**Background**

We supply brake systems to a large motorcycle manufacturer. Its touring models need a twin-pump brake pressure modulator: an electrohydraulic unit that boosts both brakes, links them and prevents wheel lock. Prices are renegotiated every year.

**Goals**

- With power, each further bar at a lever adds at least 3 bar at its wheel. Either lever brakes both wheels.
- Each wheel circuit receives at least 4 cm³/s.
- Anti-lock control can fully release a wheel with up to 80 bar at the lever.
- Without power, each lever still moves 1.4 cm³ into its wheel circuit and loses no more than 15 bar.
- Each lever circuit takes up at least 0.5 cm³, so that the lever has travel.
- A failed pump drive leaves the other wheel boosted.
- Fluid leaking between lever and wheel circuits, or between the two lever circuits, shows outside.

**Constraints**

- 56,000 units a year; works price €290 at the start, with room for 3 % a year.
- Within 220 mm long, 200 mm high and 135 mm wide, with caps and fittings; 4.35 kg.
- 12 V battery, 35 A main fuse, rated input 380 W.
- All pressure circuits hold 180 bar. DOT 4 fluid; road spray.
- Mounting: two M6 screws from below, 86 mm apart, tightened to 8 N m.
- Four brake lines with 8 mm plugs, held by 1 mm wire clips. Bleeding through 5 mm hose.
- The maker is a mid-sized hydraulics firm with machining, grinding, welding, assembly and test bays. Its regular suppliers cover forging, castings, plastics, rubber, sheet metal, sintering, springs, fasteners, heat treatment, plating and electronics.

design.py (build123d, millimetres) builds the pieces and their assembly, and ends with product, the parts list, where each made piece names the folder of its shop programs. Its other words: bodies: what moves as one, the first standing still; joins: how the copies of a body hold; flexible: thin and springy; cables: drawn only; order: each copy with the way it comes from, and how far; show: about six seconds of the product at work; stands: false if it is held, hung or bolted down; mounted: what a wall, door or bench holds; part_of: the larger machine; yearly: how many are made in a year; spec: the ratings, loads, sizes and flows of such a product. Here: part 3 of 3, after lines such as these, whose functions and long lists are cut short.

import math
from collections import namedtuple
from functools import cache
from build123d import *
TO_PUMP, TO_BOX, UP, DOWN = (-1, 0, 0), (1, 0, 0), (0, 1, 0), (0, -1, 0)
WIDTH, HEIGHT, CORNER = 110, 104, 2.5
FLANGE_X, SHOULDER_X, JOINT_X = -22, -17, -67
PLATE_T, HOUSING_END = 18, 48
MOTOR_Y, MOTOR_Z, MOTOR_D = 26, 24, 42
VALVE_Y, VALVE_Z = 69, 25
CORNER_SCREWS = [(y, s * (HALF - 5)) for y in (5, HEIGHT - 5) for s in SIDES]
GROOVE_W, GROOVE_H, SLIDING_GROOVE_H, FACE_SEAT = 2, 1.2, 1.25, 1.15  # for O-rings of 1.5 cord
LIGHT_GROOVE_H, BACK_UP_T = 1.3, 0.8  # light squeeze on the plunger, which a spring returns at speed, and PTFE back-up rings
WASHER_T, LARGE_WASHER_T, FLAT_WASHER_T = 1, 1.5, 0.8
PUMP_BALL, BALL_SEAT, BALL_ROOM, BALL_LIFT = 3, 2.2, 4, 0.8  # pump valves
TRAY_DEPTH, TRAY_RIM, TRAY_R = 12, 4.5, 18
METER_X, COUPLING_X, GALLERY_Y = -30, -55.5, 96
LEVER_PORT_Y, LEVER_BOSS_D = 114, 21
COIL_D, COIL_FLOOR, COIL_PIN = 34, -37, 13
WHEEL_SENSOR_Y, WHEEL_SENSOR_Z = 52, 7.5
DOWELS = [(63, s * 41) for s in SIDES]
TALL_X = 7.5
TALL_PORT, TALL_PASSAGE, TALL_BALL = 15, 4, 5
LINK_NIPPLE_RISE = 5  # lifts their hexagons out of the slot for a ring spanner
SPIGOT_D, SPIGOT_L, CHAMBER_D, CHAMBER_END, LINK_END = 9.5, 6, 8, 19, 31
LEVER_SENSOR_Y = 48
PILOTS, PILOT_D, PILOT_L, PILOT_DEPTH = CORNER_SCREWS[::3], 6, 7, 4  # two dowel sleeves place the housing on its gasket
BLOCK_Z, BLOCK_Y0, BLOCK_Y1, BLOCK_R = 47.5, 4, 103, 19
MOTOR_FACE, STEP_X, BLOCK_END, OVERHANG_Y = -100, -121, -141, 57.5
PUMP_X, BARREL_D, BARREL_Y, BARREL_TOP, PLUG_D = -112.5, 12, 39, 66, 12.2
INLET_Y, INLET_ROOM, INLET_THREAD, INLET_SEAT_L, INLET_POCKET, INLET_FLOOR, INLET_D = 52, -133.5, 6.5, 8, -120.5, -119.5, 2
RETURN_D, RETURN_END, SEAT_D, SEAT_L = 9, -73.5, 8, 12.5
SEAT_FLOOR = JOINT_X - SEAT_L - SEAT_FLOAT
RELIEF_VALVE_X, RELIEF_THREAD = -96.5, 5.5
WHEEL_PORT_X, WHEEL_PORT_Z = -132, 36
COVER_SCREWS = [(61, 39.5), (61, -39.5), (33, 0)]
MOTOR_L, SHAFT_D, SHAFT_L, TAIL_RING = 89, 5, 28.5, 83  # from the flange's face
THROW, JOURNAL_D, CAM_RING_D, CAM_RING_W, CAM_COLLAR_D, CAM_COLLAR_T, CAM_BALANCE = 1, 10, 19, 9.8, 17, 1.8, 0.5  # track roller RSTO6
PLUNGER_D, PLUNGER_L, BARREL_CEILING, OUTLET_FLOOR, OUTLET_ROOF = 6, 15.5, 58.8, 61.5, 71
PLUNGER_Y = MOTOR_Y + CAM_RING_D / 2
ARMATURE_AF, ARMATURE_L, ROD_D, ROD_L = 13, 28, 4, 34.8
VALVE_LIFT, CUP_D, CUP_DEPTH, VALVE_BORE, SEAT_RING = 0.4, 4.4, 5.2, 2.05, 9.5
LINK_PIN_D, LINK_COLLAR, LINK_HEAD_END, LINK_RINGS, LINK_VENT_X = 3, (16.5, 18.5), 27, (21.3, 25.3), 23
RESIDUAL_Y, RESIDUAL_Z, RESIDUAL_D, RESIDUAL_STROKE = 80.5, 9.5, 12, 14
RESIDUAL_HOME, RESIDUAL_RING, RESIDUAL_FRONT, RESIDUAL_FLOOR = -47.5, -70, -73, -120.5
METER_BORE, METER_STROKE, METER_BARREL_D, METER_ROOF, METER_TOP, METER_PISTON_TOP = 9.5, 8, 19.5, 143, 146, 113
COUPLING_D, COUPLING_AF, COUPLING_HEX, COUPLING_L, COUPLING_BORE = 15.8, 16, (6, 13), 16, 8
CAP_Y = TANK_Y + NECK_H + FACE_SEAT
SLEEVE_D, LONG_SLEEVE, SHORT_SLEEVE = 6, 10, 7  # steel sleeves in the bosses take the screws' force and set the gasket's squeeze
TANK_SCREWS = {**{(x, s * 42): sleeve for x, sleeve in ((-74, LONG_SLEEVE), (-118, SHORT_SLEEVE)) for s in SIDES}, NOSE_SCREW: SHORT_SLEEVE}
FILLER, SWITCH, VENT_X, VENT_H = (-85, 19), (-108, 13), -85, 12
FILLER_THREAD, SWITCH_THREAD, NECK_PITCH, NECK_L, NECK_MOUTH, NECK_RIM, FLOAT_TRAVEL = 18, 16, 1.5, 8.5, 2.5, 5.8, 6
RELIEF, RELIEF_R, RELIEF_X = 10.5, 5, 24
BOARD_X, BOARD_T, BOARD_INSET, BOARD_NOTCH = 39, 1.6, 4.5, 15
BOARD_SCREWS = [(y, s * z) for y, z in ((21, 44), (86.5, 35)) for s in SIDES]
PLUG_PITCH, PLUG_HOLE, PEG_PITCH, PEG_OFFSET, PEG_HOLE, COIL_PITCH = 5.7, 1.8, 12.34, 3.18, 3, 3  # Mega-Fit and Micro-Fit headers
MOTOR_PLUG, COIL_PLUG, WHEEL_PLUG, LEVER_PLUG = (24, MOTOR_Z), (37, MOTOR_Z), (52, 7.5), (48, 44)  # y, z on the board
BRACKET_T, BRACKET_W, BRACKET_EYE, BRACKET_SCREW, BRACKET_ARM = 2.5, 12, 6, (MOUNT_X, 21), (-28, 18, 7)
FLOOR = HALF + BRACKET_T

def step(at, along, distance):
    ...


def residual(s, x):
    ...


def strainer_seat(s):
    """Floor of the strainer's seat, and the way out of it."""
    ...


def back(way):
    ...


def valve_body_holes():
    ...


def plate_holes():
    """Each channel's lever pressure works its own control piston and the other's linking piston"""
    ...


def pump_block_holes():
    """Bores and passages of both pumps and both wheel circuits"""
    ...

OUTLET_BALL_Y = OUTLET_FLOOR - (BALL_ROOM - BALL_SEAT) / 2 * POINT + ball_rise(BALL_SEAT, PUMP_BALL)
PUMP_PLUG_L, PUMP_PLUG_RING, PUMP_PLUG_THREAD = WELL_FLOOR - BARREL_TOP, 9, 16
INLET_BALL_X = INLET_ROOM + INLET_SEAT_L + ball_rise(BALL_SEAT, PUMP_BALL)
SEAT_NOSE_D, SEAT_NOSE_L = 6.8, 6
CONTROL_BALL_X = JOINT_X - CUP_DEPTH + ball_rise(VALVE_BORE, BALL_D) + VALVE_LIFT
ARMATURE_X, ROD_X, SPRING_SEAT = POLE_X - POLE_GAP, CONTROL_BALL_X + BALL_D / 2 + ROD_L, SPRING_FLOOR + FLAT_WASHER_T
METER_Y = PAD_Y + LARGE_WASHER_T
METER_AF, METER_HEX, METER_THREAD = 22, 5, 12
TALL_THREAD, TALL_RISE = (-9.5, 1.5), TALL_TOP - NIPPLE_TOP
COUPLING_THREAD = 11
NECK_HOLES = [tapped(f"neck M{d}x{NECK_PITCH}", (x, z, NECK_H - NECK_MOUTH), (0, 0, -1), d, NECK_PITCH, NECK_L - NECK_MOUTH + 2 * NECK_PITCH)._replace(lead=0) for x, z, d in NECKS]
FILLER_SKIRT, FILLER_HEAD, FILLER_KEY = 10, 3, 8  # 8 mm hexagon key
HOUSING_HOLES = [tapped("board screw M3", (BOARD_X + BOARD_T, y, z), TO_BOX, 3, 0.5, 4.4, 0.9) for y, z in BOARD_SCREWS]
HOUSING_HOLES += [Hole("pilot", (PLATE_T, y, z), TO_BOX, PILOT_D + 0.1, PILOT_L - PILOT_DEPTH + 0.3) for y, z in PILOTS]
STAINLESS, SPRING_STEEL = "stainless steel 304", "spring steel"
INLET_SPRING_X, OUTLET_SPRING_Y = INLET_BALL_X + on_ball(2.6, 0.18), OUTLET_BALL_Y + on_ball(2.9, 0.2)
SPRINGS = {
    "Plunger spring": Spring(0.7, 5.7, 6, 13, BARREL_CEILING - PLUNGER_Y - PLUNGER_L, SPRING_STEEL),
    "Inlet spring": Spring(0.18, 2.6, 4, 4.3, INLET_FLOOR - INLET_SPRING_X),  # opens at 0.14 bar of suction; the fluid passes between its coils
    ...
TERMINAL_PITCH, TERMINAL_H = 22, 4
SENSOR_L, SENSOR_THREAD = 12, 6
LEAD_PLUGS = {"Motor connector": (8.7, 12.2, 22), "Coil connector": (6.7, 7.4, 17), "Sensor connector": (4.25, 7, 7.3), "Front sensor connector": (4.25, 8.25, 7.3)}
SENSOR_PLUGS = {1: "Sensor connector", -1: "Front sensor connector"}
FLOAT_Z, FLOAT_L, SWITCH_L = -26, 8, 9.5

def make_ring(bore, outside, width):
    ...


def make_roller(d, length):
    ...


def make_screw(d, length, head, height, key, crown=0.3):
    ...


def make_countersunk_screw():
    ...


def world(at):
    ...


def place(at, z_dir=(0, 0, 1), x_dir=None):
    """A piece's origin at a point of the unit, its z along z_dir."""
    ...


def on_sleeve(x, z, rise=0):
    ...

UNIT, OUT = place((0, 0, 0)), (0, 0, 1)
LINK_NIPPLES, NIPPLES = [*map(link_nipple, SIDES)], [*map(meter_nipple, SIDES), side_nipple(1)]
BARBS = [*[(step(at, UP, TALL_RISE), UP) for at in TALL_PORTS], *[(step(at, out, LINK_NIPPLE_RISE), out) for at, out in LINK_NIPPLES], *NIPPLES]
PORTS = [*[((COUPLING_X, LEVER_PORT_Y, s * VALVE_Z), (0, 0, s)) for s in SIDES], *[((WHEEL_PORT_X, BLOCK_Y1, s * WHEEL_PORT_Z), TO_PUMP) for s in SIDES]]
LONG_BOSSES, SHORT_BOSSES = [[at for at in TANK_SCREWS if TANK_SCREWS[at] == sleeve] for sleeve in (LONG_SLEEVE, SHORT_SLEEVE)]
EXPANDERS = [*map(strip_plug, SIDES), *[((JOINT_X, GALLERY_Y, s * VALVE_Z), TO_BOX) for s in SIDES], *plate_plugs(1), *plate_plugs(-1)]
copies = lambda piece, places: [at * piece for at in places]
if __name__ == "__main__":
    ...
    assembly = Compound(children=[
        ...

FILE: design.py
        *copies(make_screw(4, 35, 7, 2.8, 2.5), [place((RELIEF_X, y, z), TO_BOX) for y, z in CORNER_SCREWS]),  # Corner screw
        *copies(make_screw(4, 10, 7, 4, 3, 0.4), [place((BLOCK_END - 3, y, z), TO_PUMP) for y, z in COVER_SCREWS]),  # Cover screw
        *copies(make_ring(4.3, SLEEVE_D, LONG_SLEEVE), [place((x, BLOCK_Y1, z), UP) for x, z in LONG_BOSSES]),  # Long sleeve
        *copies(make_ring(4.3, SLEEVE_D, SHORT_SLEEVE), [place((x, BLOCK_Y1, z), UP) for x, z in SHORT_BOSSES]),  # Short sleeve
        *copies(make_ring(4.3, 9, FLAT_WASHER_T), [on_sleeve(*at) for at in TANK_SCREWS]),  # Reservoir washer
        *copies(make_screw(4, 20, 7, 4, 3, 0.4), [on_sleeve(*at, FLAT_WASHER_T) for at in LONG_BOSSES]),  # Reservoir cap screw
        *copies(make_screw(4, 16, 7.6, 2.2, 2.5, 1.4), [on_sleeve(*at, FLAT_WASHER_T) for at in SHORT_BOSSES]),  # Reservoir button screw
        *copies(make_screw(3, 5, 5.7, 1.65, 2, 1), [place((BOARD_X, y, z), TO_PUMP) for y, z in BOARD_SCREWS]),  # Board screw
        place((*BRACKET_SCREW, -FLOOR + 0.04), (0, 0, -1)) * make_countersunk_screw(),  # Bracket screw-1
        *copies(make_roller(4, 12), [place((JOINT_X - 6.5, y, z), TO_BOX) for y, z in DOWELS]),  # Dowel
    ])


# ---------------------------------------------------------------- product

CHANNELS = {1: ("rear", 1), -1: ("front", 2)}
WHEEL_BAR, LEVER_BAR = 180, 180  # what the passages hold; a relief valve keeps each wheel circuit to it
MOTOR = "DC motor GEFEG M42x30, 12 V 100 W 13 A, 0.18 N m at 5300 rpm"
HEADER = "sealed 20-way board header, 4 power blades 25 A"
LEVEL_SWITCH = "reed float switch 12 V 0.5 A with two-pin socket"
ALUMINIUM, FREE_STEEL, EPDM = "aluminium 6061-T6", "free-cutting steel 11SMnPb30", "rubber EPDM"
HARD_STAINLESS, FREE_STAINLESS, SOFT_STEEL, BEARING_STEEL = "stainless steel 420", "stainless steel 303", "cold-heading steel C10C", "bearing steel 100Cr6"


def made(name, material, finish, **more):
    return {name: {"folder": name.lower().replace(" ", "_"), "material": material, "finish": finish, **more}}


def thread(male, d, pitch, start, end):
    return {"male": male, "d": d, "pitch": pitch, "from": list(start), "to": list(end)}


def male(d, pitch, z0, z1):
    return [thread(True, d, pitch, (0, 0, z0), (0, 0, z1))]


def female(holes):
    return [thread(False, *h.thread[:2], h.at, step(h.at, h.along, h.thread[2])) for h in holes if h.thread]


def o_rings(size, *names):
    return {name + " O-ring": {"bought": "ORING " + size, "material": EPDM, "finish": "black rubber"} for name in names}

def channel(s):
    """Bodies, joints and springs of one brake channel."""
    n, k = CHANNELS[s]
    c = lambda *names: [f"{name}-{k}" for name in names]
    motor = lambda x, off=0: world((x, MOTOR_Y, s * MOTOR_Z + off))
    valve = lambda x: world((x, VALVE_Y, s * VALVE_Z))
    pump = lambda y: world((PUMP_X, y, s * MOTOR_Z))
    inlet = lambda x: world((x, INLET_Y, s * MOTOR_Z))
    meter = lambda y: world((METER_X, y, s * VALVE_Z))
    spare = lambda x: world(residual(s, x))
    shut = {f"{n} ball": VALVE_LIFT, f"{n} control": VALVE_LIFT}
    slide = lambda part, at, axis, ends, **more: {"name": f"{n} {part}", "type": "slide", "on": "frame", "moves": f"{n} {part}", "at": at, "axis": list(axis), "range": ends, **more}
    spring = lambda name, part, moving, fixed: {"copy": f"{name} spring-{k}", "from": ["frame", fixed], "to": [f"{n} {part}", moving]}
    stop = lambda part, at, *pair: {"joint": f"{n} {part}", "at": at, "between": [name if name[-1].isdigit() else f"{name}-{k}" for name in pair]}
    return {
        "bodies": {
            f"{n} rotor": c("Motor armature", "Eccentric"),
            f"{n} cam ring": c("Needle bearing"),
            f"{n} plunger": c("Plunger"),
            f"{n} inlet": c("Inlet ball"),
            f"{n} outlet": c("Outlet ball"),
            f"{n} ball": c("Control ball"),
            f"{n} control": c("Control piston", "Control rod"),
            f"{n} link": c("Linking piston", "Linking O-ring", "Cross O-ring"),
            f"{n} residual": c("Residual piston", "Residual O-ring"),
            f"{n} metering": c("Metering piston", "Metering O-ring"),
            f"{n} float": c("Float"),
        },
        "joins": [[a if a[-1].isdigit() else f"{a}-{k}", f"{b}-{k}", how] for a, b, how in (
            ("Motor armature", "Eccentric", "press"), ("Motor flange", "Shaft seal", "press"), ("Pump block-1", "Strainer", "press"),
            ("Pump block-1", "Shaft bearing", "press"), ("Pump block-1", "Pump barrel", "press"), ("Pump block-1", "Dowel", "press"),
            ("Control piston", "Control rod", "press"), ("Pole tube", "Pole", "weld"), ("Metering cylinder", "Metering hood", "press"),
            ("Intermediate plate-1", "Pilot sleeve", "press"),
            ("Control board-1", "Motor connector", "solder"), ("Control board-1", "Coil connector", "solder"))],
        "joints": [
            {"name": f"{n} motor", "type": "hinge", "on": "frame", "moves": f"{n} rotor", "at": motor(MOTOR_FACE), "axis": [1, 0, 0]},
            {"name": f"{n} cam ring", "type": "hinge", "on": f"{n} rotor", "moves": f"{n} cam ring", "at": motor(PUMP_X, THROW), "axis": [1, 0, 0]},
            slide("plunger", pump(PLUNGER_Y), UP, [-THROW, THROW]),
            slide("inlet", inlet(INLET_BALL_X), TO_BOX, [0, BALL_LIFT], holds_by="load"),
            slide("outlet", pump(OUTLET_BALL_Y), UP, [0, BALL_LIFT], holds_by="load"),
            slide("ball", valve(CONTROL_BALL_X), TO_PUMP, [0, VALVE_LIFT], holds_by="load"),
            slide("control", valve(ARMATURE_X), TO_PUMP, [0, VALVE_LIFT], after={f"{n} ball": VALVE_LIFT}),
            slide("link", valve(LINK_VENT_X), TO_PUMP, [0, VALVE_LIFT], holds_by="load", after=shut),
            slide("residual", spare(RESIDUAL_HOME), TO_PUMP, [0, RESIDUAL_STROKE], holds_by="load"),
            slide("metering", meter(METER_Y), UP, [0, METER_STROKE], holds_by="load"),
            slide("float", world((SWITCH[0], CAP_Y + FLOAT_Z, s * SWITCH[1])), UP, [0, FLOAT_TRAVEL], holds_by="load"),
        ],
        "followers": [{"joint": f"{n} plunger", "between": c("Plunger", "Needle bearing"), "toward": -1}],
        "stops": [stop("inlet", 0, "Inlet ball", "Inlet seat"), stop("outlet", 0, "Outlet ball", "Pump barrel"),
                  stop("ball", 0, "Control ball", "Control rod"), stop("ball", VALVE_LIFT, "Control ball", "Valve seat"),
                  stop("control", 0, "Control piston", "Linking piston"), stop("control", VALVE_LIFT, "Control rod", "Control ball"),
                  stop("link", 0, "Linking piston", "Intermediate plate-1"), stop("link", VALVE_LIFT, "Linking piston", "Control piston"),
                  stop("residual", 0, "Residual piston", "Valve body-1"), stop("residual", RESIDUAL_STROKE, "Residual piston", "Pump block-1"),
                  stop("metering", 0, "Metering piston", "Valve body-1"), stop("metering", METER_STROKE, "Metering piston", "Metering cylinder"),
                  stop("float", 0, "Float", "Level switch"), stop("float", FLOAT_TRAVEL, "Float", "Level switch")],
        "springs": [spring("Plunger", "plunger", pump(PLUNGER_Y + PLUNGER_L), pump(BARREL_CEILING)),
                    spring("Inlet", "inlet", inlet(INLET_SPRING_X), inlet(INLET_FLOOR)),
                    spring("Outlet", "outlet", pump(OUTLET_SPRING_Y), pump(OUTLET_ROOF)),
                    spring("Control", "control", valve(ARMATURE_X - ARMATURE_L), valve(SPRING_SEAT)),
                    spring("Linking", "link", valve(LINK_COLLAR[0]), valve(SPIGOT_L)),
                    spring("Residual", "residual", spare(RESIDUAL_FRONT), spare(RESIDUAL_FLOOR)),
                    spring("Metering", "metering", meter(METER_PISTON_TOP), meter(METER_ROOF))],
        "flows": [{"of": "brake fluid", "bar": WHEEL_BAR, "in": pump(VALVE_Y), "out": world((WHEEL_PORT_X, BLOCK_Y1 + COUPLING_L, s * WHEEL_PORT_Z)), "open": shut, "bore": 2},
                  {"of": "brake fluid", "bar": WHEEL_BAR, "in": pump(BARREL_CEILING + 1), "out": pump(VALVE_Y), "open": {f"{n} outlet": BALL_LIFT}, "shut": {f"{n} outlet": 0}, "bore": 1},
                  {"of": "brake fluid", "bar": WHEEL_BAR, "in": inlet(INLET_FLOOR + 0.5), "out": inlet(INLET_ROOM - 2), "open": {f"{n} inlet": BALL_LIFT}, "shut": {f"{n} inlet": 0}, "bore": 1},
                  {"of": "brake fluid", "bar": WHEEL_BAR, "in": valve(SEAT_FLOOR - 3), "out": world((JOINT_X - 3, VALVE_Y, s * (VALVE_Z + (SEAT_NOSE_D + RETURN_D) / 4))),
                   "open": {f"{n} control": 0}, "shut": shut, "bore": 1},
                  {"of": "brake fluid", "bar": LEVER_BAR, "in": world((COUPLING_X, LEVER_PORT_Y + COUPLING_L, s * VALVE_Z)), "out": world((TALL_X, HEIGHT - TALL_PORT - 5, s * VALVE_Z)), "bore": 2}],
        # Pump: 6 mm plunger x 2 mm stroke = 0.057 cm3 a turn, 0.3 l/min; at 180 bar 0.16 N m on average and 0.53 at mid-stroke.
        # Lever pressure on the sealed 4 mm rod shuts the valve with 1.26 N a bar. The coil pulls it back across 0.55 mm with 110 N
        # when hot and 130 N when cold, which empties the caliper against 90 to 105 bar at the lever.
        "drives": [{"joint": f"{n} motor", "by": c("Motor can", "Motor armature"), "rated": 0.18, "peak": 0.6, "speed": 5300 * 6},
                   {"joint": f"{n} control", "by": c("Coil", "Control piston"), "rated": 110, "peak": 130, "speed": 75}],
    }


def lead(d, colour, *points):
    return {"d": d, "finish": colour + " plastic", "through": [["frame", world(at), list(way)] for at, way in points]}


def round_motor(s, x, r, angle, axial, inward):
    """A point of a motor lead's turn about the motor's axis, and its direction."""
    sin, cos = math.sin(math.radians(angle)), math.cos(math.radians(angle))
    return (x, MOTOR_Y + r * sin, s * (MOTOR_Z + r * cos)), (axial, cos - inward * sin, -s * (sin + inward * cos))


def leads(s):
    """Each has a loop of 40 mm or more, so that the housing can be held off while the plugs are fitted."""
    plug = lambda spot, name, off=0: ((BOARD_X - LEAD_PLUGS[name][2], spot[0], s * (spot[1] + off)), TO_BOX)
    at = lambda x, y, z, way: ((x, y, s * z), way)
    outward, inward, cables = (0, 0, s), (0, 0, -s), []
    for k, colour in ((1, "red"), (-1, "black")):
        turns = [round_motor(s, x, r, angle + 90 - 90 * k, *slope) for x, r, angle, *slope in ((1, 6.5, 50, 0, 0), (2, 11, 160, 0.2, -0.2), (2, 11.5, 220, -0.1, 0.2), (5.5, 7.5, 285, 0.8, 0.7))]
        cables += [lead(2.4, colour, at(MOTOR_FACE + MOTOR_L + TERMINAL_H, MOTOR_Y, MOTOR_Z + k * TERMINAL_PITCH / 2, TO_BOX), *turns, plug(MOTOR_PLUG, "Motor connector", k * PLUG_PITCH / 2)),
                   lead(1.4, colour, at(-7, VALVE_Y - COIL_D / 2 - 5.5, VALVE_Z + 2 * k, DOWN), at(-6, 39.5 - k, 18, inward), at(-4, 39.5 - k, 11, inward), at(-1, 32, 4 + k, DOWN), at(3, 19, 4 + k, DOWN),
                        at(9.5, 12.5, 4 + k, TO_BOX), at(16, 19, 4 + k, UP), at(16, 30, 4 + k, UP), at(15.5, 37 - k, 11, outward), at(15.5, 37 - k, 17, outward), plug(COIL_PLUG, "Coil connector", k * COIL_PITCH / 2))]
    return cables + [lead(2, "grey", at(SENSOR_L - TRAY_DEPTH, WHEEL_SENSOR_Y, WHEEL_SENSOR_Z, TO_BOX), at(6.5, 45, 8, DOWN), at(6, 24, 9, DOWN), at(12.5, 17.5, 9, TO_BOX), at(19, 24, 9, UP),
                          at(20, 42, 8, UP), plug(WHEEL_PLUG, SENSOR_PLUGS[s])),
                     lead(2, "grey", at(PLATE_T + 6, LEVER_SENSOR_Y, VALVE_Z + 5.25, outward), at(24, 41, 37, DOWN), at(24.5, 28, 36.5, DOWN), at(24.5, 21.5, 43, outward),
                          at(24.5, 28, 49.5, UP), at(24.5, 40, 46.5, UP), plug(LEVER_PLUG, SENSOR_PLUGS[s]))]


def both(**moves):
    return {f"{n} {joint}": to for n, _ in CHANNELS.values() for joint, to in moves.items()}


def pumping(turn_count, **moves):
    """One turn of both pumps: the outlet is open while the plunger rises, the inlet while it falls."""
    valves = [(0, 0), (0, BALL_LIFT), (0, 0), (BALL_LIFT, 0)]
    return [{"move": both(motor=360 * turn_count + 90 * (k + 1), inlet=inlet, outlet=outlet, **moves), "seconds": 0.3, "steady": True} for k, (inlet, outlet) in enumerate(valves)]


def put(names, way=None, travel=40, copies=(1, 2), **more):
    return {"put": [name if name[-1].isdigit() or name[0] == "@" else f"{name}-{k}" for name in ([names] if isinstance(names, str) else names)
                    for k in ((0,) if name[-1].isdigit() or name[0] == "@" else copies)], **({"from": list(way), "travel": travel} if way else {}), **more}


def aside(name, steps):
    """Builds one group for each channel."""
    return [{"group": f"{n} {name}", "steps": [put(*s, copies=(k,)) for s in steps]} for n, k in CHANNELS.values()]


def bring(name, way, travel):
    return [put(f"@{n} {name}", way, travel) for n, _ in CHANNELS.values()]


def groups(name, steps, way, travel):
    return aside(name, steps) + bring(name, way, travel)


def every(count, first=1):
    return range(first, count + 1)


# Screws, seats and plugs go in with thread locker; bleed screws and filler caps go in dry
CAPS = [*[f"Nipple cap-{k}" for k in every(6)], "Port cap-1"]
ORDER = [
    put("Pump block-1"),
    put("Shaft bearing", TO_BOX, 65),
    *groups("motor", [(["Motor can", "Motor flange", "Motor armature"],), ("Shaft seal", TO_PUMP, 30), ("Register O-ring", TO_PUMP, 30), ("Tail O-ring", TO_BOX, 20),
                      ("Eccentric", TO_PUMP, 30), ("Needle bearing", TO_PUMP, 25), ("Thrust washer", TO_PUMP, 15)], TO_BOX, 65),
    put("Motor screw", TO_BOX, 100, every(4)),
    *groups("pump", [("Pump barrel",), ("Plunger spring", DOWN, 30), ("Plunger O-ring", DOWN, 10), ("Plunger back-up ring", DOWN, 10), ("Plunger", DOWN, 25)], UP, 75),
    put("Outlet ball", UP, 50), put("Outlet spring", UP, 50),
    *groups("pump plug", [("Pump plug",), ("Plug O-ring", DOWN, 15)], UP, 45),
    put("Inlet spring", TO_PUMP, 30), put("Inlet ball", TO_PUMP, 30), put("Inlet seat", TO_PUMP, 30),
    put("Face O-ring", TO_PUMP, 10), put("Pump cover-1", TO_PUMP, 20), put("Cover screw", TO_PUMP, 20, every(3)),
    put("Plug washer", TO_PUMP, 20), put("Gallery plug", TO_PUMP, 20),
    put("Relief valve", UP, 20), *[put(f"Strainer-{k}", strainer_seat(s)[1], 12) for s, (_, k) in CHANNELS.items()],
    put("Residual spring", TO_BOX, 55),
    *groups("seat", [("Valve seat",), ("Seat O-ring", TO_PUMP, 10)], TO_BOX, 20),
    put(["Control ball", "Return O-ring", "Passage O-ring", "Dowel"], TO_BOX, 15),
    *aside("residual piston", [("Residual piston",), ("Residual O-ring", TO_PUMP, 45)]),
    {"group": "valve body", "steps": [put("Valve body-1"), *[put(f"Expander plug-{k + 1}", back(EXPANDERS[k][1]), 15) for k in range(4)],
                                      put("Lever O-ring", TO_PUMP, 10), put("Rod O-ring", TO_PUMP, 10, (3, 4)), put("Residual back-up ring", TO_PUMP, 10), *bring("residual piston", TO_PUMP, 25)]},
    put("@valve body", TO_BOX, 75), put("Tie screw", TO_BOX, 85, every(3)),
    put("Pressure sensor", TO_BOX, 30), put("Rod O-ring", TO_BOX, 65), put("Rod washer", TO_BOX, 65), put("Control spring", TO_BOX, 65),
    *groups("control piston", [("Control piston",), ("Control rod", TO_PUMP, 20)], TO_BOX, 75),
    *groups("pole tube", [("Pole tube",), ("Pole", TO_BOX, 12), ("Foot O-ring", TO_PUMP, 10), ("Spigot O-ring", TO_BOX, 10)], TO_BOX, 50),
    put("Coil", TO_BOX, 50), put("Coil O-ring", TO_BOX, 15), put("Passage O-ring", TO_BOX, 10, (3, 4)), put("Tray seal-1", TO_BOX, 15),
    *aside("linking piston", [("Linking piston",), ("Linking O-ring", TO_BOX, 15), ("Cross O-ring", TO_BOX, 10)]),
    {"group": "plate", "steps": [put("Intermediate plate-1"), *[put(f"Expander plug-{k + 1}", back(EXPANDERS[k][1]), 25) for k in range(4, 8)],
                                 put("Pressure sensor", TO_BOX, 30, (3, 4)), put("Side ball-1", back(OUT), 30), put("Side plug-1", back(OUT), 25),
                                 put("Pilot sleeve", TO_BOX, 25), *bring("linking piston", TO_PUMP, 35), put("Linking spring", TO_PUMP, 40),
                                 put("Bracket-1", back(OUT), 25), put("Bracket screw-1", back(OUT), 15),
                                 put("Mounting spacer-1", DOWN, 10)]},
    put("@plate", TO_BOX, 40), put("Plate screw-1", TO_BOX, 55), put("Flank screw", TO_BOX, 55),
    {"group": "board", "steps": [put("Control board-1"), put(["Main socket-1", "Socket contacts-1"], TO_PUMP, 30),
                                 put(list(LEAD_PLUGS), TO_PUMP, 20)]},
    {"group": "electronics", "steps": [put("Electronics housing-1"), put("@board", TO_PUMP, 35), put("Board screw", TO_PUMP, 30, every(4)),
                                       put("Socket sealant-1", in_place="poured"), put("Housing gasket-1", TO_PUMP, 30)]},
    put("@electronics", TO_BOX, 30), put("Corner screw", TO_BOX, 45, every(4)),
    put("Cylinder washer", UP, 10),
    *groups("metering piston", [("Metering piston",), ("Metering O-ring", DOWN, 15)], UP, 20),
    put("Metering spring", UP, 25), put("Metering cylinder", UP, 45), put("Metering hood", UP, 40),
    put("Bleed ball", UP, 20), put("Tall bleed screw", UP, 18),
    *[put(f"{name} nipple-{k}", out, 14) for name, ports in (("Link", LINK_NIPPLES), ("Bleed", NIPPLES)) for k, (_, out) in enumerate(ports, 1)],
    *[put(cap, out, 14) for cap, (_, out) in zip(CAPS, BARBS)],
    put("Reservoir gasket-1", UP, 10), put("Reservoir-1", UP, 10), put("Long sleeve", UP, 25), put("Short sleeve", UP, 25, every(3)),
    put("Reservoir washer", UP, 20, every(5)), put("Reservoir cap screw", UP, 30), put("Reservoir button screw", UP, 30, every(3)),
    put(["Switch O-ring", "Cap O-ring"], UP, 10), put("Filler cap", UP, 15),
    *[put([f"Level switch-{k}", f"Float-{k}"], UP, 32) for k in every(2)],
    put("Coupling washer", UP, 10, every(4)),
    *[put(f"Line coupling-{k}", UP, 25) for k in every(4)],
    *[put(f"Coupling clip-{k}", out, 20) for k, (_, out) in enumerate(PORTS, 1)],
]

REAR, FRONT = channel(1), channel(-1)
product = {
    "name": "Twin-pump brake pressure modulator",
    "yearly": 56000,
    "part_of": "motorcycle brake system",
    "stands": False,
    "mounted": ["Intermediate plate-1"],
    "pieces": {
        **made("Pump block", ALUMINIUM, "aluminium", threads=female(pump_block_holes())),
        **made("Valve body", ALUMINIUM, "aluminium", threads=female(valve_body_holes())),
        **made("Intermediate plate", ALUMINIUM, "aluminium", threads=female(plate_holes())),
        **made("Electronics housing", "aluminium A380", "aluminium", threads=female(HOUSING_HOLES)),
        **made("Pump cover", "aluminium A380", "aluminium"),
        **made("Housing gasket", EPDM, "black rubber"),
        **made("Tray seal", EPDM, "black rubber"),
        **made("Bracket", "aluminium A380", "black paint"),
        **made("Eccentric", "case-hardening steel 16MnCr5", "blackened steel"),
        **made("Pump barrel", HARD_STAINLESS, "stainless steel"),
        **made("Plunger", BEARING_STEEL, "steel"),
        **made("Pump plug", SOFT_STEEL, "zinc steel", threads=male(14, 1, PUMP_PLUG_THREAD, PUMP_PLUG_L)),
        **made("Inlet seat", HARD_STAINLESS, "stainless steel", threads=male(8, 1, 0, INLET_THREAD - 0.5)),
        **made("Valve seat", HARD_STAINLESS, "stainless steel"),
        **made("Residual piston", STAINLESS, "stainless steel"),
        **made("Control piston", FREE_STEEL, "nickel"),
        **made("Pole tube", STAINLESS, "stainless steel"),
        **made("Pole", SOFT_STEEL, "steel"),
        **made("Linking piston", FREE_STAINLESS, "stainless steel"),
        **made("Metering cylinder", ALUMINIUM, "aluminium", threads=male(14, 1, -METER_THREAD, -1.5)),
        **made("Metering piston", FREE_STAINLESS, "stainless steel"),
        **made("Metering hood", EPDM, "black rubber"),
        **made("Tall bleed screw", FREE_STEEL, "#b9b28e zinc steel", threads=male(8, 1, *TALL_THREAD)),
        **made("Bleed nipple", FREE_STEEL, "#b9b28e zinc steel", threads=male(6, 1, -6.5, 0)),
        **made("Link nipple", FREE_STEEL, "#b9b28e zinc steel", threads=male(6, 1, -6.5, LINK_NIPPLE_RISE)),
        **made("Nipple cap", EPDM, "black rubber"),
        **made("Port cap", EPDM, "black rubber"),
        **made("Line coupling", FREE_STEEL, "zinc steel", threads=male(10, 1, -COUPLING_THREAD, -1.5)),
        **made("Reservoir", "PP-GF30", "black plastic", threads=female(NECK_HOLES)),
        **made("Reservoir gasket", EPDM, "black rubber"),
        **made("Filler cap", "PP", "black plastic", threads=male(FILLER_THREAD, NECK_PITCH, -FILLER_SKIRT, 0)),
        **made("Control board", "FR4", "green"),
        **{name: piece for title, spring in SPRINGS.items() for name, piece in made(title, spring.material, "stainless steel" if spring.material == STAINLESS else "steel").items()},
        "Motor can": {"bought": MOTOR, "finish": "zinc steel", "material": "steel", "grams": 265},
        "Motor flange": {"bought": MOTOR, "finish": "#3c3a3e paint", "material": "aluminium", "grams": 35},
        "Motor armature": {"bought": MOTOR, "finish": "copper", "material": "steel", "grams": 170},
        "Shaft seal": {"bought": "radial shaft seal 5 x 15 x 5 EPDM", "finish": "black rubber", "material": EPDM, "grams": 1},
        "Needle bearing": {"bought": "needle track roller RSTO6 with solid outer ring, 10 x 19 x 9.8", "finish": "steel", "material": "steel", "grams": 13},
        "Shaft bearing": {"bought": "drawn cup needle roller bearing HK0509, 5 x 9 x 9", "finish": "steel", "material": "steel", "grams": 2},
        "Thrust washer": {"bought": "hardened axial bearing washer AS0515, 5 x 15 x 1", "finish": "steel", "material": "steel", "grams": 1.2},
        "Control rod": {"bought": "needle roller 4 x 34.8, stainless steel 420, hardened and ground", "finish": "stainless steel", "material": "stainless steel", "grams": 3.4},
        "Relief valve": {"bought": "cartridge relief valve 180 bar, M8x1, with its EPDM seal", "finish": "stainless steel", "material": "stainless steel", "grams": 8, "threads": male(8, 1, 0, -RELIEF_THREAD)},
        "Strainer": {"bought": "press-in strainer 6 x 9, 0.1 mm mesh", "finish": "brass", "material": "brass", "grams": 0.6},
        **{f"{name} back-up ring": {"bought": f"PTFE back-up ring {d} x {d + 2 * h:g} x {BACK_UP_T}", "finish": "white plastic", "material": "PTFE"}
           for name, d, h in (("Plunger", PLUNGER_D, LIGHT_GROOVE_H), ("Residual", RESIDUAL_D, GROOVE_H))},
        "Inlet ball": {"bought": "BALL 3"},
        "Outlet ball": {"bought": "BALL 3"},
        "Control ball": {"bought": "BALL 4"},
        "Side ball": {"bought": "BALL 4"},
        "Bleed ball": {"bought": "BALL 5"},
        "Expander plug": {"bought": "ball expander sealing plug Koenig MB 600-050, 5 x 5.5", "finish": "#77706a steel", "material": "stainless steel", "grams": 0.7},
        "Coil": {"bought": "steel-cased solenoid coil 12 V 3 A, 34 x 35.4", "finish": "blackened steel", "material": "steel", "grams": 175},
        "Pressure sensor": {"bought": "pressure sensor 250 bar 5 V, M8x1 with its seal", "finish": "stainless steel", "material": "stainless steel", "grams": 9, "threads": male(8, 1, 0, -SENSOR_THREAD)},
        "Level switch": {"bought": LEVEL_SWITCH, "finish": "black plastic", "material": "PP", "grams": 4, "threads": male(SWITCH_THREAD, NECK_PITCH, 0, -SWITCH_L)},
        "Float": {"bought": LEVEL_SWITCH, "finish": "white plastic", "material": "PP", "grams": 0.8},
        "Main socket": {"bought": HEADER, "finish": "#4a4646 plastic", "material": "PBT-GF30", "grams": 35},
        "Socket contacts": {"bought": HEADER, "finish": "tin", "material": "brass", "grams": 5},
        "Socket sealant": {"bought": "polyurethane sealant", "finish": "black rubber", "material": "polyurethane"},
        "Motor connector": {"bought": "Molex Mega-Fit latching plug and board socket, 2 poles 23 A continuous", "finish": "black plastic", "material": "PA6", "grams": 4},
        "Coil connector": {"bought": "Molex Micro-Fit latching plug and board socket, 2 poles 8.5 A", "finish": "black plastic", "material": "PA6", "grams": 1},
        "Sensor connector": {"bought": "JST GH latching plug and board socket, 3 poles", "finish": "white plastic", "material": "PA6", "grams": 0.3},
        "Front sensor connector": {"bought": "JST GH latching plug and board socket, 4 poles", "finish": "white plastic", "material": "PA6", "grams": 0.3},
        **o_rings("2.4x1", "Linking", "Cross"), **o_rings("4x1", "Rod"), **o_rings("5.5x1.5", "Seat"), **o_rings("6x1.5", "Plunger"),
        **o_rings("7x1.5", "Metering", "Spigot", "Passage"), **o_rings("9.5x1.5", "Residual", "Plug", "Return"), **o_rings("12x1.5", "Lever"),
        **o_rings("14x1.5", "Face"), **o_rings("15x1.5", "Foot"), **o_rings("15.5x2", "Coil"), **o_rings("20x1.5", "Register"),
        **o_rings("16x1.5", "Switch"), **o_rings("18x1.5", "Cap"), **o_rings("39x2", "Tail"),
        **{f"{name} washer": {"bought": f"DIN 7603 sealing washer A {size}", "finish": "aluminium", "material": "aluminium"}
           for name, size in (("Plug", "8 x 11.5"), ("Coupling", "10 x 14"), ("Cylinder", "14 x 18"))},
        "Coupling clip": {"bought": "spring wire retaining clip 1.0 for an 8 mm line plug", "finish": "blackened steel", "material": "spring steel", "grams": 0.3, "flexible": True},
        "Gallery plug": {"bought": "DIN 912 cap screw M8x1 x 10", "finish": "zinc steel", "material": "steel", "threads": male(8, 1, 0, -10)},
        "Side plug": {"bought": "ISO4026 M6x6"},
        "Motor screw": {"bought": "DIN 7984 low head cap screw M4x16", "finish": "zinc steel", "material": "steel", "threads": male(4, 0.7, 0, -16)},
        "Corner screw": {"bought": "DIN 7984 low head cap screw M4x35", "finish": "zinc steel", "material": "steel", "threads": male(4, 0.7, -21, -35)},
        "Plate screw": {"bought": "ISO4762 M6x40"},
        "Flank screw": {"bought": "ISO4762 M5x30"},
        "Pilot sleeve": {"bought": f"steel dowel sleeve {PILOT_D} x 4.3 x {PILOT_L}", "finish": "zinc steel", "material": "steel"},
        "Mounting spacer": {"bought": f"steel spacer ring {BRACKET_W} x {BRACKET_EYE + 0.2:g} x {BRACKET_T}", "finish": "zinc steel", "material": "steel"},
        "Tie screw": {"bought": "ISO4762 M5x65"},
        "Cover screw": {"bought": "ISO4762 M4x10"},
        "Reservoir cap screw": {"bought": "ISO4762 M4x20", "finish": "blackened steel"},
        "Reservoir washer": {"bought": "ISO7089 M4"},
        "Rod washer": {"bought": "ISO7089 M4", "finish": "stainless steel"},
        **{f"{name} sleeve": {"bought": f"steel spacer sleeve {SLEEVE_D} x 4.3 x {length}", "finish": "zinc steel", "material": "steel"} for name, length in (("Long", LONG_SLEEVE), ("Short", SHORT_SLEEVE))},
        "Reservoir button screw": {"bought": "ISO7380 M4x16"},
        "Board screw": {"bought": "ISO7380 M3x5"},
        "Bracket screw": {"bought": "ISO10642 M3x8"},
        "Dowel": {"bought": "ISO2338 4x12"},
    },
    "bodies": {"frame": ["Pump block-1"], **REAR["bodies"], **FRONT["bodies"]},
    "joins": [*REAR["joins"], *FRONT["joins"],
              # driving in its ball spreads each plug's ribbed sleeve into the wall: a crimp from inside
              *[[f"Expander plug-{k}", "Valve body-1" if k <= 4 else "Intermediate plate-1", "crimp"] for k in every(8)],
              *[[cap, screw, "snap"] for cap, screw in zip(CAPS, ["Tall bleed screw-1", "Tall bleed screw-2", "Link nipple-1", "Link nipple-2", *[f"Bleed nipple-{k}" for k in every(3)]])],
              *[[f"Coupling clip-{k}", f"Line coupling-{k}", "clamp"] for k in every(4)],
              *[[f"{name}-{k}", "Control board-1", "solder"] for name in SENSOR_PLUGS.values() for k in every(2)],
              ["Housing gasket-1", "Electronics housing-1", "glue"],
              ["Mounting spacer-1", "Intermediate plate-1", "glue"],
              ["Main socket-1", "Control board-1", "solder"],
              *[["Socket sealant-1", side, "glue"] for side in ("Main socket-1", "Electronics housing-1")]],
    **{key: REAR[key] + FRONT[key] for key in ("joints", "followers", "stops", "springs", "drives")},
    # Rails: battery 12 V, 35 A, on the main socket's four blades (its main fuse belongs at the battery); from it one 12 V rail for
    # each channel, 18 A, behind its own 25 A fuse and a switch that blocks a reversed battery and that the watchdog cuts;
    # 5 V, 0.15 A, regulated from the ignition, without which both rails are off and both warning lamps are on.
    # Each motor (13 A, 15 A at 180 bar, 40 A for the 30 ms of starting): pulsed low-side switch with a shunt on the board, two
    # 1.5 mm2 leads. Once the motors run, the board pulses them to keep the whole unit within 31.6 A.
    # Each coil (3 A, 3.6 A at 14.4 V): 5 A fuse, pulsed low-side switch with a shunt, two 0.5 mm2 leads.
    # Each of the four pressure sensors: a three-core lead to its channel's fused 5 V, ground and an analogue input that an open lead pulls to 0.
    # Each level switch has a two-pin socket of its own; it, the brake switches, wheel sensors and lamps reach their inputs
    # and outputs on the main socket through the motorcycle's harness.
    "cables": leads(1) + leads(-1),
    "order": ORDER,
    "show": [
        *pumping(0, metering=5, ball=VALVE_LIFT, control=VALVE_LIFT),  # the lever shuts the valves and the pumps brake
        *pumping(1, ball=0, control=0),  # a wheel locks: the coils pull the valves open
        *pumping(2, ball=VALVE_LIFT, control=VALVE_LIFT, link=VALVE_LIFT),  # each lever shuts the other's valve too
        {"move": both(inlet=0, link=0, residual=RESIDUAL_STROKE, metering=METER_STROKE), "seconds": 1.2},  # braking without power
        {"move": both(ball=0, control=0, residual=0, metering=0), "seconds": 1.2},
    ],
    "spec": {"grams": 4350, "volts": 12, "watts": 380, "flows": REAR["flows"] + FRONT["flows"], "mates": [["Intermediate plate-1", "M6"]]},
}
